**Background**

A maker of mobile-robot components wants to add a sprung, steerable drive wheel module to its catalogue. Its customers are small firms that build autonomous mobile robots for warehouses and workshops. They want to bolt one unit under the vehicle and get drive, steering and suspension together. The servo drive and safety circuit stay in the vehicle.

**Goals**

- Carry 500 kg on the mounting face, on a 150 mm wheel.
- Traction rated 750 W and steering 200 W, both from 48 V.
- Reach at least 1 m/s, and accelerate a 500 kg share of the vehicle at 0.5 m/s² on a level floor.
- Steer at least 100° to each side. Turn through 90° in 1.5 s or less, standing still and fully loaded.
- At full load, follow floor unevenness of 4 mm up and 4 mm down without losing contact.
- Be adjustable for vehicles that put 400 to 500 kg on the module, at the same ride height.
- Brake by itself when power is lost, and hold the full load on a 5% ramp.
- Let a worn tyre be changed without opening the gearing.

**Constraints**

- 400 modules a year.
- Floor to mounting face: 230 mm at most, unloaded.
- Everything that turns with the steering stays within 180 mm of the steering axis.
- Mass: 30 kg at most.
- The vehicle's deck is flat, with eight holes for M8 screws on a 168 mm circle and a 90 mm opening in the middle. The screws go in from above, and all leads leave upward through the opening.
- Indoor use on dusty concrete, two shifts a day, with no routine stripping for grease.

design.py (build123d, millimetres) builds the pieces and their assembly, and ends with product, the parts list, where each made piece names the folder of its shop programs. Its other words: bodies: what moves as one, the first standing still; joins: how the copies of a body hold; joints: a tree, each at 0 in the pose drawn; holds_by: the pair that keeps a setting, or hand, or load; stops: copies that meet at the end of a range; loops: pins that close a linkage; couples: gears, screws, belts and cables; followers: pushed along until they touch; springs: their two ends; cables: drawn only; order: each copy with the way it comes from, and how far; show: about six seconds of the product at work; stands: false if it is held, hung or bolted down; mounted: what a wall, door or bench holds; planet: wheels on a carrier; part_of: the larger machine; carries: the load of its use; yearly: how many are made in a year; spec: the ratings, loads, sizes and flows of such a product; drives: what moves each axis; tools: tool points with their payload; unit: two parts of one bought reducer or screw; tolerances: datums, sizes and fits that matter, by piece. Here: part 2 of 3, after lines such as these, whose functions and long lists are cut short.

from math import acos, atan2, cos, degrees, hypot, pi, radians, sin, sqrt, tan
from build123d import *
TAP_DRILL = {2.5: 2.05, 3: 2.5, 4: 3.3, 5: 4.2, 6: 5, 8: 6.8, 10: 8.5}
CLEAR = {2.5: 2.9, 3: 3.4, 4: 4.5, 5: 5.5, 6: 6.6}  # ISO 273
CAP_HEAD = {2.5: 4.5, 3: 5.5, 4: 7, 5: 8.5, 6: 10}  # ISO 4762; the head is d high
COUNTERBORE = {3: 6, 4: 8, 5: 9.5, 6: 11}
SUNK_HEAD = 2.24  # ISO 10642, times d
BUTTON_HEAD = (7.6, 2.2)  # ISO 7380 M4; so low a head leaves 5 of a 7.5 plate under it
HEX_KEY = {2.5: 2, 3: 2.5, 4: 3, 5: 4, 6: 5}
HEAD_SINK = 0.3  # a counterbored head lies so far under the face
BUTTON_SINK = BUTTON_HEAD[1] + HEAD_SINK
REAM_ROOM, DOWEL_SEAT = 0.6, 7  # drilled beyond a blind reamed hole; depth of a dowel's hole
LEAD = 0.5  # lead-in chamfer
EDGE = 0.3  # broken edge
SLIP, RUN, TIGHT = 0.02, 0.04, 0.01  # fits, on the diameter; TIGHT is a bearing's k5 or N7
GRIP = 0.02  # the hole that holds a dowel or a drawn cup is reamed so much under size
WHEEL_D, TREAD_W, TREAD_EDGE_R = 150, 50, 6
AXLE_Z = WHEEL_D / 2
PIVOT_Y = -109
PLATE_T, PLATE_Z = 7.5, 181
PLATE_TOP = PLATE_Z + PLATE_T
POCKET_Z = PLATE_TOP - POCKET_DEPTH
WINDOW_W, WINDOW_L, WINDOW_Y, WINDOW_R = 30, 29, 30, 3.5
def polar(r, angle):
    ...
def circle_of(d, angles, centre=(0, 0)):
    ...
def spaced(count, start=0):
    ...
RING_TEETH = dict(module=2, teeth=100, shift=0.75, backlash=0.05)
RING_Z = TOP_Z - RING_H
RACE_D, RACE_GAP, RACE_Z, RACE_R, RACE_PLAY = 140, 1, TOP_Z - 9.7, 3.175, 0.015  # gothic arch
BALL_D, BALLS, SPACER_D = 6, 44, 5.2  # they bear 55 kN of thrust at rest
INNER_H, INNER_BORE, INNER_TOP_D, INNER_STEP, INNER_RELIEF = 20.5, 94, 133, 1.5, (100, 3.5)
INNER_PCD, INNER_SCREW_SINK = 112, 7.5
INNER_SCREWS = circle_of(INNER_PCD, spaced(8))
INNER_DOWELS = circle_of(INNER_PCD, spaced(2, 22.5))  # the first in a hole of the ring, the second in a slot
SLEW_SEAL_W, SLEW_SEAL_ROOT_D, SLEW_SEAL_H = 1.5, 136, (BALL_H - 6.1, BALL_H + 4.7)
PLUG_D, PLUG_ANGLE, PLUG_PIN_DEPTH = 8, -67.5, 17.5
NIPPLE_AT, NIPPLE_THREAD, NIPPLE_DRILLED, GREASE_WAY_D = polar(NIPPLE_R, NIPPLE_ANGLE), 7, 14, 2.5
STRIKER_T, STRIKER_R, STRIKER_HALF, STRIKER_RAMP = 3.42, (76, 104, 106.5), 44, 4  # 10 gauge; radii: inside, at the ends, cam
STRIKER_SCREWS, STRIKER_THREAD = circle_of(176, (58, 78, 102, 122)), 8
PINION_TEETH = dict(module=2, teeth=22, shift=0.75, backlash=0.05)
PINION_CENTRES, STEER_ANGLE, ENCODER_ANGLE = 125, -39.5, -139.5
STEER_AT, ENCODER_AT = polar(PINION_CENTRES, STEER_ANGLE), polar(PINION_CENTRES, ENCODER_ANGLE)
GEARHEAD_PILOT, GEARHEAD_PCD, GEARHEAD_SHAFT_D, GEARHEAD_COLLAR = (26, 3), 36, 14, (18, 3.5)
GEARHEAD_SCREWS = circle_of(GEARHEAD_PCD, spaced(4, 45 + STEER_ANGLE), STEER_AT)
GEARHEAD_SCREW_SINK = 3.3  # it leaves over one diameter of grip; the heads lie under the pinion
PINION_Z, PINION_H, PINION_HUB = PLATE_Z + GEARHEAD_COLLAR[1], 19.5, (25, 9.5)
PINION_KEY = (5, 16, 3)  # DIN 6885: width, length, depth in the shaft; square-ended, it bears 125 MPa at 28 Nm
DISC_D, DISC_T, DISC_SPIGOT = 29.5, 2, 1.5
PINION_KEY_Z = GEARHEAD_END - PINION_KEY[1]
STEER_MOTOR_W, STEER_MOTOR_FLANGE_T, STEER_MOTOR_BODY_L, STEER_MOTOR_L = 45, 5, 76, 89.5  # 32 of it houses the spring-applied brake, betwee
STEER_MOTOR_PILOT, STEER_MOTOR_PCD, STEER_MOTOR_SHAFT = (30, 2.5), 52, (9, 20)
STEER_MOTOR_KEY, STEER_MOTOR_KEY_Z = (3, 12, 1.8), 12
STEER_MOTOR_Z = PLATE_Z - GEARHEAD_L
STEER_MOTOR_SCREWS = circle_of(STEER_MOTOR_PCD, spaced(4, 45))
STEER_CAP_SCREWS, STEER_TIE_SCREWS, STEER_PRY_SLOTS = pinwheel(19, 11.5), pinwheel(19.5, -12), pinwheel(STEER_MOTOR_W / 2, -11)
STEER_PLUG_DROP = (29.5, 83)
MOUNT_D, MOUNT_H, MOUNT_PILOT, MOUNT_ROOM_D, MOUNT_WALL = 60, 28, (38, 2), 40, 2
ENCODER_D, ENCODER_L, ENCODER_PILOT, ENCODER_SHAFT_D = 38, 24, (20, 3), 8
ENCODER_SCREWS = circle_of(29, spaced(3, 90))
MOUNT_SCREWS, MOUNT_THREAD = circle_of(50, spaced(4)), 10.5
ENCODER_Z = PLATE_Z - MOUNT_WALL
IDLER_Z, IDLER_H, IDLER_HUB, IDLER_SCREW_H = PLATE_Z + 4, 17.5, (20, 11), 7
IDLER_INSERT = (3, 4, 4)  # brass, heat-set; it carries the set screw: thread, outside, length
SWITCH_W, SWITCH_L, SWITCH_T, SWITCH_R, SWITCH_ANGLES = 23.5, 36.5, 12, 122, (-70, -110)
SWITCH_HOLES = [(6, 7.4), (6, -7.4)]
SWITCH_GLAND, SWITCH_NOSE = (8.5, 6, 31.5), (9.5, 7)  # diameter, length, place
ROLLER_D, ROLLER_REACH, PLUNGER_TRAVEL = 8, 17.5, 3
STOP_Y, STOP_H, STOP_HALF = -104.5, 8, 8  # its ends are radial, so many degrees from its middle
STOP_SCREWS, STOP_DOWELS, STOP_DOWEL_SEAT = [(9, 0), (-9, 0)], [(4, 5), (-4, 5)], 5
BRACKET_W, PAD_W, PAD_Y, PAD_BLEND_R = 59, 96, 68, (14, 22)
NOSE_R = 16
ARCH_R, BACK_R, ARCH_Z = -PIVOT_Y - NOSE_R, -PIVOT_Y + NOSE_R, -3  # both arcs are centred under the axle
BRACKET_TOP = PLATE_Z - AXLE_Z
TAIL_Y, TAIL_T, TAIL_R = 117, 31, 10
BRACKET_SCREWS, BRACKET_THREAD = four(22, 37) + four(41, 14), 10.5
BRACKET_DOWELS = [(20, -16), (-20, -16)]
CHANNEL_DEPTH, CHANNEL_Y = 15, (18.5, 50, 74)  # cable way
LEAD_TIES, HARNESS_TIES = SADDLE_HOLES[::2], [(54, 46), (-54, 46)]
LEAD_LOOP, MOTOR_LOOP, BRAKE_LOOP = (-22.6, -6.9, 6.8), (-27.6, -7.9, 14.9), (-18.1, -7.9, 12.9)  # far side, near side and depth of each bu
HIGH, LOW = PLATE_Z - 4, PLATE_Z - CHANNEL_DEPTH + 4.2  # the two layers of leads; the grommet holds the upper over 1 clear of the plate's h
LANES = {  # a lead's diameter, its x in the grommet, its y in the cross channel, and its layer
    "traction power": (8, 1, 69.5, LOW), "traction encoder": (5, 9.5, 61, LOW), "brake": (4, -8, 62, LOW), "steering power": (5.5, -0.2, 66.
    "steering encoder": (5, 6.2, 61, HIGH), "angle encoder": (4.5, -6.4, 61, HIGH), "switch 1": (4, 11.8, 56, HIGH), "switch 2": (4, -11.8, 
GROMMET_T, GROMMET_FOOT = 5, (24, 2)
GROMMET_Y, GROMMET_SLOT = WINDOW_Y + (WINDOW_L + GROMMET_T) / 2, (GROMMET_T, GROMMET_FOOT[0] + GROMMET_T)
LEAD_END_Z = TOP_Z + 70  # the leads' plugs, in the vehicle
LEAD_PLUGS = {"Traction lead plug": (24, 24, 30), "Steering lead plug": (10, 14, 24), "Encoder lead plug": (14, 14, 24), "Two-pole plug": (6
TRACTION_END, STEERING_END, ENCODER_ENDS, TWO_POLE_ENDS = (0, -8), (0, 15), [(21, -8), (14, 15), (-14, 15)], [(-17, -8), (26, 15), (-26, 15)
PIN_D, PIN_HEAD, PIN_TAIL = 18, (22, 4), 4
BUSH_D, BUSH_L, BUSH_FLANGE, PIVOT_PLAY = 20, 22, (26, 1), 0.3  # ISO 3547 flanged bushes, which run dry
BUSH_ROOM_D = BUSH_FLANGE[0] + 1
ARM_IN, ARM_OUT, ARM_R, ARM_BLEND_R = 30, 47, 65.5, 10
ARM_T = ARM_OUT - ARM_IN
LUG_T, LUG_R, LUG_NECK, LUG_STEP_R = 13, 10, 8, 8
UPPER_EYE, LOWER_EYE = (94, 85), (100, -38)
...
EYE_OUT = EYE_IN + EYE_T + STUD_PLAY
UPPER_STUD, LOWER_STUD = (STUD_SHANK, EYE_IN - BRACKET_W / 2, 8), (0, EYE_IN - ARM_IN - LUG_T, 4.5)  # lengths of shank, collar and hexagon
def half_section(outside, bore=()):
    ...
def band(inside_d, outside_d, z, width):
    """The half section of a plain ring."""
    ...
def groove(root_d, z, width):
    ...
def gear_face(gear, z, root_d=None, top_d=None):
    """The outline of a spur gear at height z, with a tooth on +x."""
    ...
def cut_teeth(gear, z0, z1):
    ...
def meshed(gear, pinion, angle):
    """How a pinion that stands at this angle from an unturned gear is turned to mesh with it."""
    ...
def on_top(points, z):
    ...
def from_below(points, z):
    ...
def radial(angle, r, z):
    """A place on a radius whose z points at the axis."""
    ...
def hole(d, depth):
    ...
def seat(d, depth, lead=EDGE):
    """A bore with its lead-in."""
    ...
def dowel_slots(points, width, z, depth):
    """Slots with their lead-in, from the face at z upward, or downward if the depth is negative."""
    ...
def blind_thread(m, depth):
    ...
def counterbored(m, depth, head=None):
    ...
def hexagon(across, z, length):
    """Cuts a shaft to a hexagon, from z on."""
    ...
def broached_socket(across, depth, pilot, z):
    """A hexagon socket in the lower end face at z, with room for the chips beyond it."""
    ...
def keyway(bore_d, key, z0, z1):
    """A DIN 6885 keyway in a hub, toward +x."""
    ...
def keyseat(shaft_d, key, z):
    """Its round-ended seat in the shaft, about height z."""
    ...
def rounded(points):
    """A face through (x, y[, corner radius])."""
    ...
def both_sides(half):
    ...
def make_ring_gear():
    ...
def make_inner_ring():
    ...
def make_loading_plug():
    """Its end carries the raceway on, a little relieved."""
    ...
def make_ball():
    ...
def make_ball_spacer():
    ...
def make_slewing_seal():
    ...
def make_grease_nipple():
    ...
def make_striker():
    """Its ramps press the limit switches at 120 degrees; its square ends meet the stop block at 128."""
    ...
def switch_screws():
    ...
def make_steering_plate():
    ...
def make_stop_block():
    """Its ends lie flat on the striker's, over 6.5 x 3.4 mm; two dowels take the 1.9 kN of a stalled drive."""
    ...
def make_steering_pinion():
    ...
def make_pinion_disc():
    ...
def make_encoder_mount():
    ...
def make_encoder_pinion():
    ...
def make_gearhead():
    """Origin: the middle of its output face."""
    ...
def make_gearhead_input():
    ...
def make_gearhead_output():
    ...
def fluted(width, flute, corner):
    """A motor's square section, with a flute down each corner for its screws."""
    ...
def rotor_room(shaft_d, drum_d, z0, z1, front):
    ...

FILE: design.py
def make_steering_motor():
    """Origin: the middle of its flange; the shaft points to +z."""
    with BuildPart() as part:
        with BuildSketch():
            RectangleRounded(STEER_MOTOR_W, STEER_MOTOR_W, 4)
        extrude(amount=-STEER_MOTOR_FLANGE_T)
        extrude(fluted(STEER_MOTOR_W, 15, 3), -STEER_MOTOR_BODY_L + 0.6)
        extrude(fluted(STEER_MOTOR_W - 1.2, 14.6, 3), -STEER_MOTOR_BODY_L)
        extrude(Pos(0, 0, -STEER_MOTOR_BODY_L) * fluted(STEER_MOTOR_W, 15, 3), STEER_MOTOR_BODY_L - STEER_MOTOR_L)
        with BuildSketch(Plane.XY.offset(-STEER_MOTOR_FLANGE_T - 1)):
            with PolarLocations(STEER_MOTOR_W / 2, 4):
                with Locations((0, 11), (0, -11)):
                    Rectangle(1.2, 2)
        extrude(amount=STEER_MOTOR_FLANGE_T + 4 - STEER_MOTOR_BODY_L, mode=Mode.SUBTRACT)
        Cylinder((STEER_MOTOR_PILOT[0] - SLIP) / 2, STEER_MOTOR_PILOT[1], align=(Align.CENTER, Align.CENTER, Align.MIN))
        revolve(rotor_room(STEER_MOTOR_SHAFT[0] + 0.06, 22.4, -40.05, -7.95, STEER_MOTOR_PILOT[1]), Axis.Z, mode=Mode.SUBTRACT)
        with on_top(STEER_MOTOR_SCREWS, 0):
            hole(CLEAR[3], STEER_MOTOR_FLANGE_T)
        with from_below(STEER_CAP_SCREWS, -STEER_MOTOR_L):
            hole(2.5, 12)
        with on_top(STEER_TIE_SCREWS, 1 - STEER_MOTOR_BODY_L):
            Box(7, 7, 5, align=(Align.CENTER, Align.CENTER, Align.MAX), mode=Mode.SUBTRACT)
        with on_top(STEER_PRY_SLOTS, 0):
            Box(5, 5, 2.5, align=(Align.CENTER, Align.CENTER, Align.MAX), mode=Mode.SUBTRACT)
    return part.part


def make_tie_screw_head():
    with BuildPart() as part:
        revolve(half_section([(CAP_HEAD[2.5], 0), (CAP_HEAD[2.5], 2.5, EDGE)]), Axis.Z)
        hex_socket(HEX_KEY[2.5], 2.5, 1.3)
    return part.part


def screw_head(d, high):
    """The head of a small screw on a bought unit."""
    Cylinder(d / 2, high, align=(Align.CENTER, Align.CENTER, Align.MIN))
    with Locations((0, 0, high)):
        Box(d / 5, d / 1.6, high, mode=Mode.SUBTRACT)
        Box(d / 1.6, d / 5, high, mode=Mode.SUBTRACT)


def make_steering_rotor():
    shaft = STEER_MOTOR_SHAFT[0] - SLIP
    with BuildPart() as part:
        revolve(half_section([(22, -40), (22, -8), (shaft, -8), (shaft, STEER_MOTOR_SHAFT[1], LEAD)]), Axis.Z)
        keyseat(STEER_MOTOR_SHAFT[0], STEER_MOTOR_KEY, STEER_MOTOR_KEY_Z)
    return part.part


def make_steering_power_plug():
    """On the motor's side; x stands out from it."""
    with BuildPart() as part:
        with BuildSketch(Plane.XZ):
            Polygon((0, -13), (6, -13), (11, -7), (11, 13), (0, 13), align=None)
        extrude(amount=8, both=True)
        fillet(part.edges().filter_by(Axis.Y).group_by(Axis.X)[-1], 1)
        with Locations((11, 8, 13), (11, -8, 13)):
            Box(10, 8, 30, mode=Mode.SUBTRACT)
        with Locations(*[Pos(6, side * 6, 2) * Rot(0, 90, 0) for side in (1, -1)]):
            screw_head(3.5, 2)
    return part.part


def make_steering_signal_plug():
    with BuildPart() as part:
        with BuildSketch(Plane.XZ):
            Polygon((0, -7), (9, -7), (10, -4), (3, 7), (0, 7), align=None)
        extrude(amount=7, both=True)
        with Locations(*[Pos(6.5, side * 4, 1.5) * Rot(0, degrees(atan2(11, 7)), 0) for side in (1, -1)]):
            screw_head(3.5, 1.2)
    return part.part


def make_encoder():
    """Origin: the middle of its flange. The cable leaves through a sleeve on the axis."""
    with BuildPart() as part:
        revolve(half_section([(7, -55), (7, -ENCODER_L), (ENCODER_D, -ENCODER_L, 1), (ENCODER_D, 0, EDGE),
                              (ENCODER_PILOT[0] - SLIP, 0), (ENCODER_PILOT[0] - SLIP, ENCODER_PILOT[1], LEAD)]), Axis.Z)
        revolve(rotor_room(10.06, 20.4, -16.05, -11.95, ENCODER_PILOT[1]), Axis.Z, mode=Mode.SUBTRACT)
        with on_top(ENCODER_SCREWS, 0):
            hole(3, 8)
    return part.part


def make_encoder_shaft():
    shoulder = IDLER_Z - ENCODER_Z
    with BuildPart() as part:
        revolve(half_section([(20, -16), (20, -12), (10, -12), (10, shoulder), (ENCODER_SHAFT_D - SLIP, shoulder), (ENCODER_SHAFT_D - SLIP, shoulder + IDLER_H + 4, LEAD)]), Axis.Z)
        groove(7.6, shoulder + IDLER_H, 0.9)
        with Locations((ENCODER_SHAFT_D / 2, 0, shoulder + IDLER_SCREW_H)):
            Box(1, ENCODER_SHAFT_D, 8, mode=Mode.SUBTRACT)
    return part.part


def make_limit_switch():
    """Origin: the middle of its front face; the plunger points to -x. It mounts either way up."""
    with BuildPart() as part:
        Box(SWITCH_L, SWITCH_W, SWITCH_T, align=(Align.MIN, Align.CENTER, Align.CENTER))
        chamfer(part.edges(), EDGE)
        Cylinder(SWITCH_NOSE[0] / 2, SWITCH_NOSE[1], rotation=(0, -90, 0), align=(Align.CENTER, Align.CENTER, Align.MIN))
        with Locations((SWITCH_GLAND[2], -SWITCH_W / 2, 0)):
            Cone(SWITCH_GLAND[0] / 2, SWITCH_GLAND[0] / 2 - 0.7, SWITCH_GLAND[1], rotation=(90, 0, 0), align=(Align.CENTER, Align.CENTER, Align.MIN))
        with Locations(*[(SWITCH_GLAND[2], -SWITCH_W / 2 - out, 0) for out in (1.5, 3, 4.5)]):
            Cylinder(SWITCH_GLAND[0] / 2, 0.7, rotation=(90, 0, 0))
        with Locations((-SWITCH_NOSE[1], 0, 0)):
            Box(SWITCH_NOSE[1] + 4, 5.1, 5.1, align=(Align.MIN, Align.CENTER, Align.CENTER), mode=Mode.SUBTRACT)
        with Locations((4, 0, 0)):
            Box(2 + PLUNGER_TRAVEL, 7.2, 7.2, align=(Align.MIN, Align.CENTER, Align.CENTER), mode=Mode.SUBTRACT)
        with on_top(SWITCH_HOLES, SWITCH_T / 2):
            counterbored(3, SWITCH_T, 3)
        with from_below(SWITCH_HOLES, -SWITCH_T / 2):
            hole(COUNTERBORE[3], 3)
    return part.part


def make_switch_plunger():
    centre = ROLLER_D / 2 - ROLLER_REACH
    with BuildPart() as part:
        with Locations((centre - 1.5, 0, 0)):
            Box(5.5 - centre, 5, 5, align=(Align.MIN, Align.CENTER, Align.CENTER))
        with Locations((4, 0, 0)):
            Box(2, 7, 7, align=(Align.MIN, Align.CENTER, Align.CENTER))
        with Locations((centre, 0, 0)):
            Cylinder(ROLLER_D / 2, 3)
    return part.part


def make_lead_plug(width, depth, high):
    """The lead is crimped in at the origin; a rib keys the plug and a latch holds it."""
    with BuildPart() as part:
        Box(width, depth, high / 2, align=(Align.CENTER, Align.CENTER, Align.MIN))
        Box(width - 2, depth - 2, high, align=(Align.CENTER, Align.CENTER, Align.MIN))
        chamfer(part.edges().group_by(Axis.Z)[-1], LEAD)
        with Locations((width / 2 - 1, depth / 4, 0)):
            Box(1.6, 1.5, high - 1, align=(Align.CENTER, Align.CENTER, Align.MIN))
        with BuildSketch(Plane.YZ):
            with Locations((-depth / 2, high / 4)):
                Polygon((0, 0), (0, 3), (-0.8, 3), (-0.8, 11), (0.4, 11), (-0.8, 14), (-2, 14), (-2, 0), align=None)
        extrude(amount=2, both=True)
    return part.part


def make_cable_tie(far, near, deep):
    """It hangs under the plate, with its screw on the origin."""
    with BuildPart() as part:
        with BuildSketch(Plane.XZ):
            Polygon((5, 0), (near, 0), (near, -deep), (far, -deep), (far, 0), (far - 1.5, 0), (far - 1.5, -deep - 1.5),
                    (near + 1.5, -deep - 1.5), (near + 1.5, -1.5), (5, -1.5), align=None)
        extrude(amount=5, both=True)
        Hole(CLEAR[5] / 2)
    return part.part


def make_cable_grommet():
    """Its foot stands in a slot of the cable way and the plate shuts it on the leads, so that their twist ends here. Origin: on the cable way's floor"""
    floor = PLATE_Z - CHANNEL_DEPTH
    with BuildPart() as part:
        with BuildSketch(Plane.XZ):
            Rectangle(WINDOW_W, CHANNEL_DEPTH, align=(Align.CENTER, Align.MIN))
            Rectangle(*GROMMET_FOOT, align=(Align.CENTER, Align.MAX))
            for d, x, _, z in LANES.values():
                with Locations((x, z - floor)):
                    Circle(d / 2 - 0.1, mode=Mode.SUBTRACT)
                    Rectangle(0.3, CHANNEL_DEPTH, align=(Align.CENTER, Align.MIN if z == HIGH else Align.MAX), mode=Mode.SUBTRACT)
        extrude(amount=GROMMET_T / 2, both=True)
    return part.part


# ================================================================ bracket and swing arms
def bracket_profile():
    under = BRACKET_TOP - TAIL_T
    top, arch_end = (-sqrt(BACK_R**2 - (BRACKET_TOP - ARCH_Z) ** 2), BRACKET_TOP), (sqrt(ARCH_R**2 - (under - ARCH_Z) ** 2), under)
    with BuildSketch() as sketch:
        with BuildLine():
            Polyline(arch_end, (TAIL_Y, under), (TAIL_Y, BRACKET_TOP), top)
            RadiusArc(top, (-BACK_R, 0), -BACK_R)
            ThreePointArc((-BACK_R, 0), (PIVOT_Y, -NOSE_R), (-ARCH_R, 0))
            ThreePointArc((-ARCH_R, 0), (0, ARCH_Z + ARCH_R), arch_end)
        make_face()
        fillet(sketch.vertices().sort_by_distance((TAIL_Y, under, 0))[0], TAIL_R)
    return sketch.face()


def bracket_plan():
    """Seen from above: the web, which swells to a pad under the slewing ring."""
    web, pad, end, rise = BRACKET_W / 2, PAD_W / 2, BACK_R + 10, PAD_W / 2 - BRACKET_W / 2
    outer, inner = PAD_BLEND_R
    return rounded(both_sides([(web, end), (web, PAD_Y + rise / 2, inner), (pad, PAD_Y - rise / 2, outer),
                               (pad, rise / 2 - PAD_Y, outer), (web, -PAD_Y - rise / 2, inner), (web, -end)]))


def cable_channel():
    """Seen from above: it leads from both sides to the window."""
    front, near, far = CHANNEL_Y
    return rounded(both_sides([(WINDOW_W / 2, front, WINDOW_R), (WINDOW_W / 2, near, 5), (PAD_W / 2 + 6, near), (PAD_W / 2 + 6, far)]))


def make_bracket():
    """Origin: under the steering axis, at the axle's height."""
    with BuildPart() as part:
        extrude(Plane.YZ * bracket_profile(), PAD_W / 2 + 1, both=True)
        extrude(bracket_plan(), BRACKET_TOP + 1, both=True, mode=Mode.INTERSECT)
        extrude(Pos(0, 0, BRACKET_TOP) * cable_channel(), -CHANNEL_DEPTH, mode=Mode.SUBTRACT)
        with BuildSketch(Plane.XY.offset(BRACKET_TOP - CHANNEL_DEPTH)):
            with Locations((0, GROMMET_Y)):
                SlotOverall(GROMMET_SLOT[1], GROMMET_SLOT[0])
        extrude(amount=-GROMMET_FOOT[1], mode=Mode.SUBTRACT)
        for side in (1, -1):
            face = Rot(0, side * 90, 0)
            with Locations(Pos(side * BRACKET_W / 2, PIVOT_Y, 0) * face):
                hole(BUSH_ROOM_D, BUSH_SINK)
            with Locations(Pos(side * (BRACKET_W / 2 - BUSH_SINK), PIVOT_Y, 0) * face):
                seat(BUSH_D, BRACKET_W / 2, LEAD)
            with Locations(Pos(side * BRACKET_W / 2, *UPPER_EYE) * face):
                seat(STUD_D, STUD_SHANK, LEAD)
                hole(10, BRACKET_W / 2)
        with on_top(BRACKET_SCREWS, BRACKET_TOP):
            blind_thread(6, BRACKET_THREAD)
        with on_top(BRACKET_DOWELS, BRACKET_TOP):
            seat(5 - GRIP, DOWEL_SEAT)
    return part.part


def make_pivot_bush():
    foot = BUSH_FLANGE[1] - BUSH_L
    with BuildPart() as part:
        revolve(half_section([(BUSH_D, foot, EDGE), (BUSH_D, 0), (BUSH_FLANGE[0], 0), BUSH_FLANGE], [(PIN_D, foot, EDGE), (PIN_D, BUSH_FLANGE[1], LEAD)]), Axis.Z)
    return part.part


def make_pivot_pin():
    with BuildPart() as part:
        revolve(half_section(*PIVOT_PIN), Axis.Z)
        groove(*PIN_GROOVE)
        with Locations((0, -PIN_FLAT[0], PIN_SCREW_Z)):
            Box(PIN_D, PIN_D, PIN_FLAT[1], align=(Align.CENTER, Align.MAX, Align.CENTER), mode=Mode.SUBTRACT)
    return part.part


def arm_outline(side, lug=True):
    """Seen from outside: side 1 is the motor's arm, -1 the brake's."""
    eye = (side * LOWER_EYE[0], LOWER_EYE[1])
    with BuildSketch() as sketch:
        Circle(ARM_R)
        SlotCenterPoint((side * PIVOT_Y / 2, 0), (side * PIVOT_Y, 0), 2 * NOSE_R)
        if lug:
            with Locations(eye):
                Circle(LUG_R)
            with Locations((eye[0] / 2, eye[1])):
                Rectangle(LOWER_EYE[0], 2 * LUG_NECK)
        fillet(sketch.vertices().filter_by(lambda v: abs(hypot(v.X, v.Y) - ARM_R) < 0.01 and abs(v.Y) > 1), ARM_BLEND_R)
        if lug:
            fillet(sketch.vertices().filter_by(lambda v: abs(abs(v.Y - eye[1]) - LUG_NECK) < 0.01 and abs(v.X - eye[0]) < LUG_R), LUG_STEP_R)
    return sketch.face()


def arm_blank(side):
    """What both arms share; z = 0 is the face toward the wheel."""
    with BuildPart() as part:
        extrude(arm_outline(side), LUG_T)
        extrude(arm_outline(side, lug=False), ARM_T)
        with from_below([(0, 0)], 0):
            seat(HUB_D, HUB_END - ARM_IN, 1)
        with on_top([(side * PIVOT_Y, 0)], ARM_T):
            seat(PIN_D, ARM_T, LEAD)
        with on_top([(side * LOWER_EYE[0], LOWER_EYE[1])], LUG_T):
            hole(10, LUG_T)
    return part.part


def make_motor_arm():
    with BuildPart() as part:
        add(arm_blank(1))
        dowel_slots([HUB_DOWEL], 5 + SLIP, HUB_END - ARM_IN, DOWEL_SEAT)
        with Locations((0, 0, ARM_T)):
            seat(MOTOR_PILOT[0], ARM_T, LEAD)
        with on_top(MOTOR_SCREWS, ARM_T):
            hole(5, ARM_T)
        with on_top(HUB_SCREWS, ARM_T):
            counterbored(5, ARM_T)
        with Locations(Pos(PIVOT_Y, -NOSE_R, ARM_T / 2) * Rot(90, 0, 0)):  # keeps the pivot pin from turning
            hole(5, NOSE_R)
    return part.part


def make_brake_arm():
    """It has no dowel: the pivot pin clocks it on the hub before its screws are tightened, so that both eyes lie in line."""
    top = ARM_T + BOSS_H
    with BuildPart() as part:
        add(arm_blank(-1))
        with BuildSketch(Plane.XY.offset(ARM_T)):
            Circle(BOSS_D / 2)
        extrude(amount=BOSS_H)
        fillet(part.edges().filter_by(GeomType.CIRCLE).filter_by(lambda e: abs(e.radius - BOSS_D / 2) < 0.01).sort_by(Axis.Z)[0], BOSS_R)
        with Locations((0, 0, top)):
            seat(BRAKE_SHAFT_HOLE, top, LEAD)
        with on_top(CAP_SCREWS, top):  # under the brake
            counterbored(6, top)
        with on_top([(-FILL_AT[0], 0)], top):
            hole(CLEAR[6], top)
        with on_top(BRAKE_SCREWS, top):
            blind_thread(4, BRAKE_THREAD)
    return part.part


# ================================================================ hub
def planet_seats():
    with from_below(PLANETS, GEAR_ROOM):
        hole(*WASHER_RECESS)
    with from_below(PLANETS, WASHER_FLOOR):
        seat(NEEDLE[1] - GRIP, NEEDLE_SEAT)


def make_carrier():
    """The fixed hollow hub: a flange with three posts that reach between the planets to the cap."""
    with BuildPart() as part:
        revolve(half_section(*CARRIER), Axis.Z)
        groove(*HUB_GROOVE)
        with on_top(PLANETS, GEAR_ROOM):
            hole(PINION_ROOM_D, 3 * GEAR_ROOM)
        with on_top(PLANETS, POST_STEP):
            hole(GEAR_ROOM_D, 2 * GEAR_ROOM)
        with BuildSketch(Plane.XY.offset(-GEAR_ROOM)):
            Circle(POST_D)
            with Locations(*POSTS):
                Circle((POST_SPIGOT[0] - SLIP) / 2, mode=Mode.SUBTRACT)
        extrude(amount=-POST_SPIGOT[1], mode=Mode.SUBTRACT)
        chamfer(part.edges().group_by(Axis.Z)[0], EDGE)
        with from_below(POSTS, -GEAR_ROOM - POST_SPIGOT[1]):
            blind_thread(5, POST_THREAD)
        planet_seats()
        with on_top(HUB_SCREWS, HUB_END):
            blind_thread(5, HUB_THREAD)
        with on_top([HUB_DOWEL], HUB_END):
            seat(5 - GRIP, DOWEL_SEAT)
    return part.part


def make_carrier_cap():
    with BuildPart() as part:
        revolve(half_section(*CARRIER_CAP), Axis.Z)
        groove(*HUB_GROOVE)
        planet_seats()
        with from_below(POSTS, GEAR_ROOM):
            seat(POST_SPIGOT[0], POST_SPIGOT[1] + 1)
        with on_top(POSTS, HUB_END):
            counterbored(5, HUB_END - GEAR_ROOM, HUB_END - POST_SCREW_SEAT)
        with on_top(CAP_SCREWS, HUB_END):
            blind_thread(6, CAP_THREAD)
        with on_top([FILL_AT], HUB_END):
            hole(6, FILL_THREAD)
            hole(TAP_DRILL[6], HUB_END - GEAR_ROOM)
    return part.part


def make_sun_coupling():
    with BuildPart() as part:
        revolve(half_section(*SUN_COUPLING), Axis.Z)
        keyway(MOTOR_SHAFT[0], MOTOR_KEY, KEYWAY_END, COUPLING_END)
        broached_socket(*SUN_SOCKET, COUPLING_BOSS[1])
    return part.part


def make_sun_shaft():
    with BuildPart() as part:
        revolve(half_section(*SUN_SHAFT), Axis.Z)
        hexagon(SUN_HEX, SUN_HEX_ENDS[0], SUN_HEX_L)
        hexagon(SUN_HEX, SUN_HEX_ENDS[1], -SUN_HEX_L)
        cut_teeth(SUN_TEETH, *SUN_FACES)
    return part.part


def make_brake_shaft():
    """It steps down from its bearings to the seal's track and again to the brake's hub; heights run toward the brake."""
    with BuildPart() as part:
        revolve(half_section(*BRAKE_SHAFT), Axis.Z)
        groove(*BRAKE_GROOVE)
        keyseat(BRAKE_SEAT_D, BRAKE_KEY, BRAKE_KEY_Z)
        broached_socket(*SUN_SOCKET, GEAR_ROOM)
    return part.part


def make_countershaft():
    with BuildPart() as part:
        revolve(half_section(*COUNTERSHAFT), Axis.Z)
        keyseat(GEAR_SEAT_D, COUNTER_KEY, COUNTER_KEY_Z)
        cut_teeth(FINAL_TEETH, GEAR_STEP - 1, GEAR_END + 1)
    return part.part


def make_counter_gear():
    """Keyway and teeth are both cut from the timing hole, so that all planets are alike; a pin in that hole clocks each as it goes in."""
    with BuildPart() as part:
        revolve(half_section(*COUNTER_GEAR), Axis.Z)
        keyway(GEAR_SEAT_D, COUNTER_KEY, -GEAR_END, GEAR_STEP)
        with on_top([(TIMING_HOLE[1], 0)], GEAR_STEP):
            seat(TIMING_HOLE[0], GEAR_END)
        cut_teeth(COUNTER_TEETH, -GEAR_END - 1, GEAR_STEP + 1)
    return part.part


def annulus_teeth(z=0):
    return gear_face(ANNULUS_TEETH, z, ANNULUS_TIP_D + 0.04, ANNULUS_ROOT_D)


def make_internal_gear():
    with BuildPart() as part:
        revolve(half_section(*ANNULUS), Axis.Z)
        with on_top(ANNULUS_SCREWS, WEB_Z):
            hole(4, WEB_Z - ANNULUS_Z[0])
        dowel_slots(ANNULUS_DOWELS, 4 + RUN, WEB_Z, ANNULUS_Z[0] - WEB_Z)  # its rim centres it; the dowels take only torque
        extrude(annulus_teeth(ANNULUS_Z[0]), ANNULUS_Z[1] - ANNULUS_Z[0], dir=(0, 0, 1), mode=Mode.SUBTRACT)
    return part.part

def make_wheel_hub():
    web = GEAR_ROOM - 0.5
    with BuildPart() as part:
        revolve(half_section(*WHEEL_HUB), Axis.Z)
        with on_top(RIM_SCREWS, WHEEL_END):  # tapped through from the open side, behind the motor arm
            hole(4, WHEEL_END - RIM_STEP_Z)
            hole(CLEAR[4], WHEEL_END - RIM_STEP_Z - RIM_THREAD)
        with on_top(ANNULUS_SCREWS, web):
            counterbored(4, web - WEB_Z, BUTTON_SINK)
        with on_top(ANNULUS_DOWELS, web):
            seat(4 - GRIP, web - WEB_Z)
    return part.part


def make_rim():
    """It carries the tread on a knurled and primed crown. With the brake arm off it slides from the hub, which stays shut."""
    with BuildPart() as part:
        revolve(half_section(*RIM), Axis.Z)
        for key in RIM_GROOVES:
            groove(*key)
        with from_below(RIM_SCREWS, -TREAD_W / 2):
            hole(CLEAR[4], TREAD_W / 2 + RIM_STEP_Z)
    return part.part


def make_tread():
    with BuildPart() as part:
        revolve(band(RIM_D, WHEEL_D, -TREAD_W / 2, TREAD_W), Axis.Z)
        fillet(part.edges().filter_by(GeomType.CIRCLE).group_by(SortBy.RADIUS)[-1], TREAD_EDGE_R)
        add(make_rim(), mode=Mode.SUBTRACT)
    return part.part


def make_traction_motor():
    """Origin: the middle of its flange; the shaft points to -z."""
    with BuildPart() as part:
        with BuildSketch():
            RectangleRounded(MOTOR_W, MOTOR_W, 6)
        extrude(amount=MOTOR_FLANGE_T)
        extrude(fluted(MOTOR_W, 19.5, 5), MOTOR_L)
        with BuildSketch(Plane.XY.offset(MOTOR_BODY_L)):
            with Locations(*[(x * 1.05, y * 1.1) for x, y in MOTOR_CAP_SCREWS]):
                Circle(5.5)
        extrude(amount=MOTOR_L - MOTOR_BODY_L, mode=Mode.SUBTRACT)
        with BuildSketch(Plane.XY.offset(MOTOR_FLANGE_T + 1)):
            with PolarLocations(MOTOR_W / 2, 4):
                with Locations((0, 12), (0, -12)):
                    Rectangle(1.2, 2)
        extrude(amount=MOTOR_BODY_L - MOTOR_FLANGE_T - 2, mode=Mode.SUBTRACT)
        Cylinder((MOTOR_PILOT[0] - SLIP) / 2, MOTOR_PILOT[1], align=(Align.CENTER, Align.CENTER, Align.MAX))
        revolve(rotor_room(MOTOR_SHAFT[0] + 0.06, 32.4, 80.05, 11.95, -MOTOR_PILOT[1]), Axis.Z, mode=Mode.SUBTRACT)
        with on_top(MOTOR_SCREWS, MOTOR_FLANGE_T):
            hole(CLEAR[5], MOTOR_FLANGE_T)
        with on_top(MOTOR_CAP_SCREWS, MOTOR_BODY_L):
            hole(3, 14)
        with Locations(*[Pos(-MOTOR_W / 2, y, MOTOR_FLANGE_T / 2) * Rot(0, -90, 0) for y in MOTOR_SIDE_HOLES]):
            hole(2.5, 3)
    return part.part


def make_traction_rotor():
    shaft = MOTOR_SHAFT[0] - SLIP
    with BuildPart() as part:
        revolve(half_section([(shaft, -MOTOR_SHAFT[1], LEAD), (shaft, 12), (32, 12), (32, 80)]), Axis.Z)
        keyseat(MOTOR_SHAFT[0], MOTOR_KEY, MOTOR_KEY_Z)
    return part.part


def make_traction_plug():
    with BuildPart() as part:
        Box(*MOTOR_PLUG, align=(Align.CENTER, Align.MIN, Align.MAX))
        chamfer(part.edges().group_by(Axis.Y)[-1], 1)
        side = Pos(-MOTOR_PLUG[0] / 2, MOTOR_PLUG[1] / 2, -MOTOR_PLUG[2] / 2) * Rot(0, -90, 0)
        with BuildSketch(Plane(side)):
            SlotOverall(MOTOR_PLUG[2], MOTOR_PLUG[1] - 2)
        extrude(amount=1.5)
        with Locations(side):
            Cylinder(3, 4, align=(Align.CENTER, Align.CENTER, Align.MIN))
            with Locations((7.5, 0, 1.5), (-7.5, 0, 1.5)):
                screw_head(3.5, 1.2)
    return part.part


def make_brake():
    """Friction plate, dust cover, armature and magnet; origin: the middle of its mounting face."""
    with BuildPart() as part:
        revolve(half_section([(BRAKE_D + 1, 0), (BRAKE_D + 1, BRAKE_COVER_L, LEAD), (BRAKE_D - 1, BRAKE_COVER_L), (BRAKE_D - 1, BRAKE_COVER_L + 1),
                              (BRAKE_D, BRAKE_COVER_L + 1), (BRAKE_D, BRAKE_L, 1)],
                             [(20, 0), (20, BRAKE_PLATE_T), (48, BRAKE_PLATE_T), (48, 7.2), (BRAKE_RING[1], 7.2), (BRAKE_RING[1], BRAKE_L)]), Axis.Z)
        with on_top(circle_of(BRAKE_PCD, spaced(3)), BRAKE_L):
            hole(CLEAR[4], BRAKE_L)
            hole(COUNTERBORE[4], 1)
    return part.part


def make_brake_rotor():
    hub, foot, top = BRAKE_HUB
    with BuildPart() as part:
        revolve(half_section([(hub, foot), (hub, BRAKE_PLATE_T + 0.1), (47, BRAKE_PLATE_T + 0.1), (47, 7.1), (hub, 7.1), (hub, top)],
                             [(BRAKE_SEAT_D, foot, EDGE), (BRAKE_SEAT_D, top)]), Axis.Z)
        keyway(BRAKE_SEAT_D, BRAKE_KEY, foot, top)
    return part.part


def make_brake_ring():
    """It sets the springs' force."""
    outside, bore, high = BRAKE_RING
    with BuildPart() as part:
        revolve(half_section([(outside, 0), (outside, high, LEAD)], [(bore, 0), (bore, high, EDGE)]), Axis.Z)
        with PolarLocations(outside / 2, 4, 30):
            Box(4, 4, 2 * high, mode=Mode.SUBTRACT)
        with Locations((15, 0, high)):
            hole(4, 3)
    return part.part


def make_brake_lever():
    """The hand release: a stirrup on two pivot blocks, with its handle toward +x."""
    inside = BRAKE_D / 2 + 1.5
    with BuildPart() as part:
        with BuildSketch(Plane.XY.offset(BRAKE_COVER_L + 1.5)):
            Circle(inside + 2)
            Circle(inside, mode=Mode.SUBTRACT)
            Rectangle(2 * BRAKE_D, 2 * BRAKE_D, align=(Align.MAX, Align.CENTER), mode=Mode.SUBTRACT)
        extrude(amount=6)
        with Locations(*[(0, side * (BRAKE_D / 2 + 2.5), BRAKE_L - 6) for side in (1, -1)]):
            Box(10, 5, 12)
        with Locations(*[(0, side * (BRAKE_D / 2 + 5), BRAKE_L - 6) for side in (1, -1)]):
            Cylinder(2, 2, rotation=(90, 0, 0))
        with Locations((inside + 1, 0, BRAKE_COVER_L + 4.5)):
            Cylinder(2.5, 16, rotation=(0, 90, 0), align=(Align.CENTER, Align.CENTER, Align.MIN))
    return part.part


# ================================================================ struts
def eye(shank_end):
    """Rounds the end at the origin, mills the shank square as far as shank_end, and reams it for its bush."""
    Sphere(EYE_D / 2)
    with BuildSketch(Plane.XY.offset(shank_end)) as waste:
        Circle(SEAT_D)
        Rectangle(EYE_T, EYE_W, mode=Mode.SUBTRACT)
    extrude(waste.sketch, abs(shank_end) + EYE_D, dir=(0, 0, -shank_end), mode=Mode.SUBTRACT)
    with Locations(Pos(EYE_T / 2, 0, 0) * Rot(0, 90, 0)):
        seat(EYE_BUSH[1], EYE_T)


def make_strut_body():
    with BuildPart() as part:
        revolve(half_section(*STRUT_BODY), Axis.Z)
        with Locations((0, 0, BODY_L)):
            hole(GLAND_THREAD[0], GLAND_TAPPED)
        eye(SHANK_END)
    return part.part


def make_strut_head():
    with BuildPart() as part:
        revolve(half_section(*STRUT_HEAD), Axis.Z)
        with from_below([(0, 0)], -BOSS_DROP):
            blind_thread(8, HEAD_THREAD_L)
        eye(-SEAT_DROP)
    return part.part


def flats(across, z0, z1):
    with Locations(*[(side * (across / 2 + 2), 0, (z0 + z1) / 2) for side in (1, -1)]):
        Box(4, 2 * across, z1 - z0, mode=Mode.SUBTRACT)


def make_strut_gland():
    """It guides the rod, and the piston stops against it at full droop."""
    with BuildPart() as part:
        revolve(half_section(*STRUT_GLAND), Axis.Z)
        groove(*GLAND_RELIEF)
        flats(GLAND_FLATS, 0, GLAND_HEAD[1])
    return part.part


def make_strut_rod():
    with BuildPart() as part:
        revolve(half_section(*STRUT_ROD), Axis.Z)
        groove(*ROD_RELIEF)
        broached_socket(*ROD_SOCKET, 0)
    return part.part


def nut_notches():
    return [Rot(0, 0, a) * Pos(SEAT_D / 2 - NUT_NOTCH[1] + NUT_NOTCH[0] / 2, 0) for a in spaced(6)]


def make_preload_nut():
    with BuildPart() as part:
        revolve(half_section(*PRELOAD_NUT), Axis.Z)
        with Locations(*nut_notches()):
            Cylinder(NUT_NOTCH[0] / 2, 2 * NUT_T, mode=Mode.SUBTRACT)
    return part.part


def make_buffer():
    with BuildPart() as part:
        revolve(half_section(*BUFFER), Axis.Z)
    return part.part


def make_spring():
    with BuildPart() as part:
        revolve(band(SPRING_D - 2 * SPRING_WIRE, SPRING_D, 0, SPRING_L), Axis.Z)
    return part.part


def stud_section(shank, collar):
    journal = collar + EYE_T + STUD_PLAY
    return ([(10, -shank - STUD_THREAD, 1), (10, -shank), (STUD_D - SLIP, -shank, EDGE), (STUD_D - SLIP, collar, LEAD), (EYE_BUSH[0] - RUN, collar),
             (EYE_BUSH[0] - RUN, journal, EDGE), (6, journal), (6, journal + STUD_TAIL, 0.6)], [])


def stud_reliefs(shank, collar):
    return [(8, -shank - 2.5, 2.5), (4.7, collar + EYE_T + STUD_PLAY, 1.5)]


def stud(shank, collar, hexagon_l):
    """A deep socket tightens it to 25 Nm."""
    with BuildPart() as part:
        revolve(half_section(*stud_section(shank, collar)), Axis.Z)
        for relief in stud_reliefs(shank, collar):
            groove(*relief)
        hexagon(STUD_HEX, collar, -hexagon_l)
    return part.part


def make_upper_stud():
    return stud(*UPPER_STUD)


def make_lower_stud():
    return stud(*LOWER_STUD)


# ================================================================ standard parts
def hex_socket(across, z, depth):
    with BuildSketch(Plane.XY.offset(z)) as socket:
        RegularPolygon(across / 2, 6, major_radius=False)
    extrude(socket.sketch, -depth, mode=Mode.SUBTRACT)


def make_cap_screw(m, length):
    with BuildPart() as part:
        revolve(half_section([(m, -length, m / 10), (m, 0), (CAP_HEAD[m], 0), (CAP_HEAD[m], m, m / 10)]), Axis.Z)
        hex_socket(HEX_KEY[m], m, 0.55 * m)
    return part.part


def make_button_screw(length):
    """ISO 7380 M4."""
    (head_d, high), m, rim, crown_d = BUTTON_HEAD, 4, 0.3, 3.1
    with BuildPart() as part:
        revolve(half_section([(m, -length, m / 10), (m, 0)]), Axis.Z)
        with BuildSketch(Plane.XZ):
            with BuildLine():
                Polyline((crown_d / 2, high), (0, high), (0, 0), (head_d / 2, 0), (head_d / 2, rim))
                RadiusArc((head_d / 2, rim), (crown_d / 2, high), -m)
            make_face()
        revolve(axis=Axis.Z)
        hex_socket(2.5, high, 1.3)
    return part.part


def make_sunk_screw(m, length):
    with BuildPart() as part:
        revolve(half_section([(m, -length, m / 10), (m, -m * (SUNK_HEAD - 1) / 2), (m * SUNK_HEAD, 0)]), Axis.Z)
        hex_socket(0.65 * m, 0, 0.44 * m)
    return part.part


def make_set_screw(m, length):
    with BuildPart() as part:
        revolve(half_section([(m, -length, m / 6), (m, 0, m / 12)]), Axis.Z)
        hex_socket(m / 2, 0, 0.4 * length)
    return part.part


def make_insert(m, outside, length):
    with BuildPart() as part:
        revolve(band(m, outside, -length, length), Axis.Z)
    return part.part


def make_dowel(d, length):
    with BuildPart() as part:
        revolve(half_section([(d, 0, d / 10), (d, length, d / 10)]), Axis.Z)
    return part.part


def make_spring_pin(d, length):
    with BuildPart() as part:
        revolve(half_section([(d, 0, d / 10), (d, length, d / 10)], [(0.6 * d, 0), (0.6 * d, length)]), Axis.Z)
        Box(d, d / 8, length, align=(Align.MIN, Align.CENTER, Align.MIN), mode=Mode.SUBTRACT)
    return part.part


def make_nut(m, across, high, collar=0):
    with BuildPart() as part:
        with BuildSketch():
            RegularPolygon(across / 2, 6, major_radius=False)
        extrude(amount=high)
        if collar:
            revolve(half_section([(across - 0.6, high), (across - 0.6, high + collar, 0.7)]), Axis.Z)
        Hole(m / 2)
    return part.part


def make_ring(bore, outside, width):
    """A washer, a wrapped bush or a drawn-cup needle bearing."""
    edge = min(EDGE, width / 5)
    with BuildPart() as part:
        revolve(half_section([(outside, 0, edge), (outside, width, edge)], [(bore, 0, edge), (bore, width, edge)]), Axis.Z)
    return part.part


def make_bearing_ring(bore, outside, width, outer):
    split, rib = bore + 0.32 * (outside - bore), 0.12 * (outside - bore)
    track = [(split, 0), (split, 0.3 * width), (split - rib, width / 2), (split, 0.7 * width), (split, width)]
    with BuildPart() as part:
        if outer:
            land = outside - 0.25 * (outside - bore)
            revolve(half_section([(land, EDGE), (land, 0), (outside, 0, EDGE), (outside, width, EDGE), (land, width), (land, width - EDGE)],
                                 [(d + 0.06, min(max(z, EDGE), width - EDGE)) for d, z in track]), Axis.Z)
        else:
            revolve(half_section(track, [(bore, 0, EDGE), (bore, width, EDGE)]), Axis.Z)
    return part.part


def make_lip_seal(bore, outside, width):
    """Its open side, toward the grease, is z = 0; the lip is drawn free, a little under the shaft."""
    shell, lip = outside - 2, bore - 0.3
    with BuildPart() as part:
        revolve(half_section([(lip + 3, 1), (lip + 3, width - 1.5), (shell, width - 1.5), (shell, 0), (outside, 0, EDGE), (outside, width, EDGE)],
                             [(lip + 1, 1), (lip, 1.8), (lip + 1, 3), (lip + 1, width)]), Axis.Z)
    return part.part


def make_o_ring(bore, cord):
    with BuildPart() as part:
        Torus((bore + cord) / 2, cord / 2)
    return part.part


def make_circlip(groove_d, thick, wide):
    """DIN 471, with its two eyes."""
    with BuildPart() as part:
        with BuildSketch():
            with Locations((-wide / 4, 0)):
                Circle(groove_d / 2 + 0.75 * wide)
            with Locations(*[(groove_d / 2 + 0.7 * wide, side * wide) for side in (1, -1)]):
                Circle(0.75 * wide)
                Circle(0.35 * wide, mode=Mode.SUBTRACT)
            Circle(groove_d / 2, mode=Mode.SUBTRACT)
            Rectangle(groove_d, wide / 2 + 0.1, align=(Align.MIN, Align.CENTER), mode=Mode.SUBTRACT)
        extrude(amount=thick)
    return part.part


def make_key(width, length):
    """DIN 6885 A, lying along z on the plane x = 0."""
    with BuildPart() as part:
        with BuildSketch(Plane.YZ):
            SlotOverall(length, width, rotation=90)
        extrude(amount=width)
    return part.part


def make_square_key(width, length):
    """DIN 6885 B, standing on z = 0."""
    with BuildPart() as part:
        Box(width, width, length, align=(Align.MIN, Align.CENTER, Align.MIN))
    return part.part


# ================================================================ places
FLIP = Rot(180, 0, 0)
AXLE = Pos(0, 0, AXLE_Z) * Plane.YZ.location
BRAKE_SIDE = AXLE * Rot(0, 180, 0)
HUB_SIDES = [AXLE, AXLE * FLIP]
SUN = AXLE * Rot(0, 0, meshed(COUNTER_TEETH, SUN_TEETH, 180))
STEER = Pos(*STEER_AT, 0) * Rot(0, 0, STEER_ANGLE)
STEER_SHAFT = Pos(*STEER_AT, 0) * Rot(0, 0, meshed(RING_TEETH, PINION_TEETH, STEER_ANGLE))
ENCODER = Pos(*ENCODER_AT, 0)
ENCODER_SHAFT = ENCODER * Rot(0, 0, meshed(RING_TEETH, PINION_TEETH, ENCODER_ANGLE) + 7 * 360 / PINION_TEETH["teeth"])
MOTOR = AXLE * Pos(0, 0, ARM_OUT)
BRAKE = BRAKE_SIDE * Pos(0, 0, BRAKE_Z) * Rot(0, 0, 180 - BRAKE_ANGLE)
STRUTS = [Pos(s * STRUT_X, LOWER_EYE[0], AXLE_Z + LOWER_EYE[1]) * Rot(STRUT_LEAN, 0, 0) for s in (1, -1)]
SWITCHES = [Rot(0, 0, a) * Pos(SWITCH_R, 0, POCKET_Z + SWITCH_T / 2) * Rot(r, 0, 0) for a, r in zip(SWITCH_ANGLES, (0, 180))]
BALL_ANGLES = spaced(BALLS, 1.5)  # from the loading plug; the last gap has no spacer, and is the row's free play
SPACER_ANGLES = [a + 180 / BALLS for a in BALL_ANGLES[:-1]]


def planet_place(angle):
    """Of the turns at which its pinion meshes with the internal gear, the one at which its gear meshes with the sun."""
    sun, counter = SUN_TEETH["teeth"], COUNTER_TEETH["teeth"]
    turns = [angle - STAGE_2 * angle + a for a in spaced(FINAL_TEETH["teeth"])]
    best = min(turns, key=lambda t: abs((sun * (angle - meshed(COUNTER_TEETH, SUN_TEETH, 180)) + counter * (angle + 180 - t)) % 360 - 180))
    return AXLE * Pos(*polar(PLANET_PCD / 2, angle)) * Rot(0, 0, best)


def row(frame, points, z, piece, turn=Rot(0, 0, 0)):
    return [frame * Pos(x, y, z) * turn * piece for x, y in points]


def at_each(places, piece, shift=Pos(0, 0, 0)):
    return [place * shift * piece for place in places]


def across(x, eye, side):
    """A place on a strut's pin whose z points outward."""
    return Pos(side * x, eye[0], AXLE_Z + eye[1]) * Rot(0, side * 90, 0)


if __name__ == "__main__":
    O = Pos(0, 0, 0)
    planets = [planet_place(a) for a in PLANET_ANGLES]
    pins = [across(EYE_OUT, eye, s) for s in (1, -1) for eye in (UPPER_EYE, LOWER_EYE)]
    eyes = [s * Pos(-EYE_BUSH[2] / 2, 0, z) * Rot(0, 90, 0) for s in STRUTS for z in (STRUT_L, 0)]
    dowel, o_ring = make_dowel(5, 12), make_o_ring(87, 1.5)
    assembly = Compound(children=[
        Pos(0, 0, RING_Z) * make_ring_gear(),  # Ring gear-1
        Pos(0, 0, RING_Z - STRIKER_T) * make_striker(),  # Striker-1
        *row(O, STRIKER_SCREWS, RING_Z - STRIKER_T, make_sunk_screw(4, 10), FLIP),  # Striker screw
        Pos(0, 0, PLATE_TOP) * make_inner_ring(),  # Inner ring-1
        *row(O, circle_of(RACE_D, [PLUG_ANGLE + a for a in BALL_ANGLES]), RACE_Z, make_ball()),  # Ball
        *at_each([Rot(0, 0, PLUG_ANGLE + a) for a in SPACER_ANGLES], make_ball_spacer(), Pos(RACE_D / 2, 0, RACE_Z) * Rot(90, 0, 0)),  # Ball spacer
        *at_each([Pos(0, 0, PLATE_TOP + z) for z in SLEW_SEAL_H], make_slewing_seal()),  # Slewing seal
        radial(PLUG_ANGLE, INNER_BORE / 2, RACE_Z) * FLIP * make_loading_plug(),  # Loading plug-1
        Pos(*polar(INNER_PCD / 2, PLUG_ANGLE), PLATE_TOP + PLUG_PIN_DEPTH - 16) * make_spring_pin(3, 16),  # Plug pin-1
        Pos(*NIPPLE_AT, PLATE_TOP) * FLIP * make_grease_nipple(),  # Grease nipple-1
        *row(O, INNER_SCREWS, PLATE_TOP + INNER_H - INNER_SCREW_SINK, make_cap_screw(6, 20)),  # Ring screw
        *row(O, INNER_DOWELS, PLATE_TOP - 6, dowel),  # Ring dowel
        Pos(0, 0, PLATE_Z) * make_steering_plate(),  # Steering plate-1
        Pos(0, STOP_Y, POCKET_Z) * make_stop_block(),  # Stop block-1
        *row(Pos(0, STOP_Y), STOP_SCREWS, POCKET_Z + STOP_H - 3 - HEAD_SINK, make_cap_screw(3, 12)),  # Stop screw
        *row(Pos(0, STOP_Y), STOP_DOWELS, POCKET_Z - 4, make_dowel(4, 8)),  # Stop dowel
        *at_each(SWITCHES, make_limit_switch()),  # Limit switch
        *at_each(SWITCHES, make_switch_plunger()),  # Switch plunger
        *row(O, switch_screws(), POCKET_Z + SWITCH_T - 3, make_cap_screw(3, 20)),  # Switch screw
        *row(O, switch_screws(), PLATE_Z, make_nut(3, 5.5, 2.4, 1.6), FLIP),  # Switch nut
        STEER * Pos(0, 0, PLATE_Z) * make_gearhead(),  # Gearhead-1
        STEER * Pos(0, 0, PLATE_Z) * make_gearhead_input(),  # Gearhead input-1
        STEER_SHAFT * Pos(0, 0, PLATE_Z) * make_gearhead_output(),  # Gearhead output-1
        *row(O, GEARHEAD_SCREWS, PLATE_TOP - GEARHEAD_SCREW_SINK, make_cap_screw(4, 12)),  # Gearhead screw
        STEER * Pos(0, 0, STEER_MOTOR_Z) * make_steering_motor(),  # Steering motor-1
        STEER * Pos(0, 0, STEER_MOTOR_Z) * make_steering_rotor(),  # Steering rotor-1
        STEER * Pos(STEER_MOTOR_SHAFT[0] / 2 - STEER_MOTOR_KEY[2], 0, STEER_MOTOR_Z + STEER_MOTOR_KEY_Z) * make_key(*STEER_MOTOR_KEY[:2]),  # Steering key-1
        STEER * Rot(0, 0, 90) * Pos(STEER_MOTOR_W / 2, 0, STEER_MOTOR_Z - STEER_PLUG_DROP[0]) * make_steering_power_plug(),  # Steering power plug-1
        STEER * Rot(0, 0, 90) * Pos(STEER_MOTOR_W / 2, 0, STEER_MOTOR_Z - STEER_PLUG_DROP[1]) * make_steering_signal_plug(),  # Steering signal plug-1
        *row(STEER, STEER_MOTOR_SCREWS, STEER_MOTOR_Z - STEER_MOTOR_FLANGE_T, make_cap_screw(3, 12), FLIP),  # Steering motor screw
        *row(STEER, STEER_CAP_SCREWS, STEER_MOTOR_Z - STEER_MOTOR_L, make_cap_screw(2.5, 8), FLIP),  # Steering cap screw
        *row(STEER, STEER_TIE_SCREWS, STEER_MOTOR_Z - STEER_MOTOR_BODY_L + 1, make_tie_screw_head(), FLIP),  # Steering tie screw
        STEER_SHAFT * Pos(0, 0, PINION_Z) * make_steering_pinion(),  # Steering pinion-1
        STEER_SHAFT * Pos(GEARHEAD_SHAFT_D / 2 - PINION_KEY[2], 0, PLATE_Z + PINION_KEY_Z) * make_square_key(*PINION_KEY[:2]),  # Pinion key-1
        STEER_SHAFT * Pos(0, 0, PINION_Z + PINION_H) * make_pinion_disc(),  # Pinion disc-1
        STEER_SHAFT * Pos(0, 0, PINION_Z + PINION_H + DISC_T) * make_sunk_screw(4, 12),  # Pinion screw-1
        ENCODER * Pos(0, 0, PLATE_Z) * make_encoder_mount(),  # Encoder mount-1
        *row(ENCODER, MOUNT_SCREWS, PLATE_TOP - BUTTON_SINK, make_button_screw(12)),  # Mount screw
        ENCODER * Pos(0, 0, ENCODER_Z) * make_encoder(),  # Encoder-1
        *row(ENCODER, ENCODER_SCREWS, PLATE_Z + MOUNT_PILOT[1], make_sunk_screw(3, 10)),  # Encoder screw
        ENCODER_SHAFT * Pos(0, 0, ENCODER_Z) * make_encoder_shaft(),  # Encoder shaft-1
        ENCODER_SHAFT * Pos(0, 0, IDLER_Z) * make_encoder_pinion(),  # Encoder pinion-1
        ENCODER_SHAFT * Pos(IDLER_HUB[0] / 2 - EDGE, 0, IDLER_Z + IDLER_SCREW_H) * Rot(0, 90, 0) * make_insert(*IDLER_INSERT),  # Encoder insert-1
        ENCODER_SHAFT * Pos(ENCODER_SHAFT_D / 2 + 5.5, 0, IDLER_Z + IDLER_SCREW_H) * Rot(0, 90, 0) * make_set_screw(3, 6),  # Encoder set screw-1
        ENCODER * Rot(0, 0, 190) * Pos(0, 0, IDLER_Z + IDLER_H + 0.05) * make_circlip(7.6, 0.8, 1.5),  # Encoder circlip-1
        Pos(0, 0, AXLE_Z) * make_bracket(),  # Bracket-1
        *row(O, BRACKET_SCREWS, PLATE_TOP, make_sunk_screw(6, 16)),  # Bracket screw
        *row(O, BRACKET_DOWELS, PLATE_Z - 6, dowel),  # Bracket dowel
        Pos(0, GROMMET_Y, PLATE_Z - CHANNEL_DEPTH) * make_cable_grommet(),  # Cable grommet-1
        Pos(*TRACTION_END, LEAD_END_Z) * make_lead_plug(*LEAD_PLUGS["Traction lead plug"]),  # Traction lead plug-1
        Pos(*STEERING_END, LEAD_END_Z) * make_lead_plug(*LEAD_PLUGS["Steering lead plug"]),  # Steering lead plug-1
        *row(O, ENCODER_ENDS, LEAD_END_Z, make_lead_plug(*LEAD_PLUGS["Encoder lead plug"])),  # Encoder lead plug
        *row(O, TWO_POLE_ENDS, LEAD_END_Z, make_lead_plug(*LEAD_PLUGS["Two-pole plug"])),  # Two-pole plug
        *at_each([Pos(*at, PLATE_Z) * Rot(0, 0, turn) for at, turn in zip(LEAD_TIES, (0, 180))], make_cable_tie(*LEAD_LOOP)),  # Lead tie
        Pos(*HARNESS_TIES[0], PLATE_Z) * Rot(0, 0, -90) * make_cable_tie(*MOTOR_LOOP),  # Motor lead tie-1
        Pos(*HARNESS_TIES[1], PLATE_Z) * Rot(0, 0, -90) * make_cable_tie(*BRAKE_LOOP),  # Brake lead tie-1
        *row(O, LEAD_TIES + HARNESS_TIES, PLATE_Z - 1.5, make_cap_screw(5, 8), FLIP),  # Tie screw
        *at_each(HUB_SIDES, make_pivot_bush(), Pos(PIVOT_Y, 0, BRACKET_W / 2 - BUSH_SINK)),  # Pivot bush
        AXLE * Pos(PIVOT_Y, 0) * make_pivot_pin(),  # Pivot pin-1
        AXLE * Pos(PIVOT_Y, 0, PIN_GROOVE[1] + 0.05) * Rot(0, 0, -90) * make_circlip(PIN_GROOVE[0], 1.2, 2.2),  # Pivot circlip-1
        AXLE * Pos(PIVOT_Y, -PIN_FLAT[0] - 6, PIN_SCREW_Z) * Rot(90, 0, 0) * make_set_screw(5, 6),  # Pivot set screw-1
        AXLE * Pos(0, 0, ARM_IN) * make_motor_arm(),  # Motor arm-1
        BRAKE_SIDE * Pos(0, 0, ARM_IN) * make_brake_arm(),  # Brake arm-1
        *row(AXLE, HUB_SCREWS, ARM_OUT - 5 - HEAD_SINK, make_cap_screw(5, 12)),  # Hub screw
        *row(BRAKE_SIDE, CAP_SCREWS, BRAKE_Z - 6 - HEAD_SINK, make_cap_screw(6, 16)),  # Cap screw
        AXLE * Pos(*HUB_DOWEL, HUB_END - 6) * dowel,  # Hub dowel-1
        *at_each(HUB_SIDES, o_ring, Pos(0, 0, HUB_GROOVE[1] + HUB_GROOVE[2] / 2)),  # Hub O-ring
        AXLE * make_carrier(),  # Carrier-1
        AXLE * FLIP * make_carrier_cap(),  # Carrier cap-1
        *row(AXLE * FLIP, POSTS, POST_SCREW_SEAT, make_cap_screw(5, 25)),  # Post screw
        AXLE * FLIP * Pos(*FILL_AT, HUB_END - 0.3) * make_set_screw(6, 6),  # Fill plug-1
        *at_each([side * Pos(*p, WASHER_FLOOR + 0.5) for side in HUB_SIDES for p in PLANETS], make_ring(NEEDLE[0] + NEEDLE_PLAY, *NEEDLE[1:])),  # Needle bearing

        *at_each([side * Pos(*p, WASHER_FLOOR - THRUST_WASHER[2]) for side in HUB_SIDES for p in PLANETS], make_ring(*THRUST_WASHER)),  # Thrust washer
        *at_each(planets, make_countershaft()),  # Countershaft
        *at_each(planets, make_counter_gear()),  # Counter gear
        *at_each(planets, make_key(*COUNTER_KEY[:2]), Pos(GEAR_SEAT_D / 2 - COUNTER_KEY[2], 0, COUNTER_KEY_Z)),  # Counter key
        SUN * make_sun_coupling(),  # Sun coupling-1
        SUN * make_sun_shaft(),  # Sun shaft-1
        SUN * FLIP * make_brake_shaft(),  # Brake shaft-1
        SUN * FLIP * Pos(BRAKE_SEAT_D / 2 - BRAKE_KEY[2], 0, BRAKE_KEY_Z) * make_key(*BRAKE_KEY[:2]),  # Brake key-1
        SUN * FLIP * Pos(0, 0, BRAKE_GROOVE[1] + 0.05) * make_circlip(BRAKE_GROOVE[0], 1, 1.8),  # Brake circlip-1
        AXLE * Pos(0, 0, INPUT_BEARING_Z) * make_bearing_ring(*INPUT_BEARING, False),  # Input bearing inner-1
        AXLE * Pos(0, 0, INPUT_BEARING_Z) * make_bearing_ring(*INPUT_BEARING, True),  # Input bearing outer-1
        *at_each([AXLE * FLIP * Pos(0, 0, z) for z in TAIL_BEARING_Z], make_bearing_ring(*TAIL_BEARING, False)),  # Tail bearing inner
        *at_each([AXLE * FLIP * Pos(0, 0, z) for z in TAIL_BEARING_Z], make_bearing_ring(*TAIL_BEARING, True)),  # Tail bearing outer
        AXLE * Pos(0, 0, HUB_END - INPUT_SEAL[2]) * make_lip_seal(*INPUT_SEAL),  # Input seal-1
        AXLE * FLIP * Pos(0, 0, HUB_END - TAIL_SEAL[2]) * make_lip_seal(*TAIL_SEAL),  # Tail seal-1
        *at_each(HUB_SIDES, make_bearing_ring(*WHEEL_BEARING, False), Pos(0, 0, GEAR_ROOM)),  # Wheel bearing inner
        *at_each(HUB_SIDES, make_bearing_ring(*WHEEL_BEARING, True), Pos(0, 0, GEAR_ROOM)),  # Wheel bearing outer
        *at_each(HUB_SIDES, make_lip_seal(*WHEEL_SEAL), Pos(0, 0, SEAL_Z)),  # Wheel seal
        AXLE * make_wheel_hub(),  # Wheel hub-1
        AXLE * make_rim(),  # Rim-1
        *row(AXLE, RIM_SCREWS, -TREAD_W / 2, make_cap_screw(4, 40), FLIP),  # Rim screw
        AXLE * make_tread(),  # Tread-1
        AXLE * make_internal_gear(),  # Internal gear-1
        *row(AXLE, ANNULUS_SCREWS, GEAR_ROOM - 0.5 - BUTTON_SINK, make_button_screw(10)),  # Gear screw
        *row(AXLE, ANNULUS_DOWELS, ANNULUS_Z[0] + 0.5, make_dowel(4, 12)),  # Gear dowel
        MOTOR * make_traction_motor(),  # Traction motor-1
        SUN * Pos(0, 0, ARM_OUT) * make_traction_rotor(),  # Traction rotor-1
        SUN * Pos(MOTOR_SHAFT[0] / 2 - MOTOR_KEY[2], 0, ARM_OUT + MOTOR_KEY_Z) * make_key(*MOTOR_KEY[:2]),  # Motor key-1
        MOTOR * Pos(0, MOTOR_W / 2, MOTOR_L - 1) * make_traction_plug(),  # Traction plug-1
        *row(MOTOR, MOTOR_SCREWS, MOTOR_FLANGE_T, make_cap_screw(5, 16)),  # Motor screw
        *row(MOTOR, MOTOR_CAP_SCREWS, MOTOR_BODY_L, make_cap_screw(3, 12)),  # Motor cap screw
        BRAKE * make_brake(),  # Brake-1
        SUN * Pos(0, 0, -BRAKE_Z) * FLIP * make_brake_rotor(),  # Brake rotor-1
        BRAKE * Pos(0, 0, BRAKE_L) * make_brake_ring(),  # Brake ring-1
        BRAKE * make_brake_lever(),  # Brake lever-1
        *row(BRAKE_SIDE, BRAKE_SCREWS, BRAKE_Z + BRAKE_L - 1, make_cap_screw(4, 30)),  # Brake screw
        *at_each(STRUTS, make_strut_body()),  # Strut body
        *at_each(STRUTS, make_strut_gland(), Pos(0, 0, BODY_L)),  # Strut gland
        *at_each(STRUTS, make_strut_rod(), Pos(0, 0, PISTON_Z)),  # Strut rod
        *at_each(STRUTS, make_strut_head(), Pos(0, 0, STRUT_L)),  # Strut head
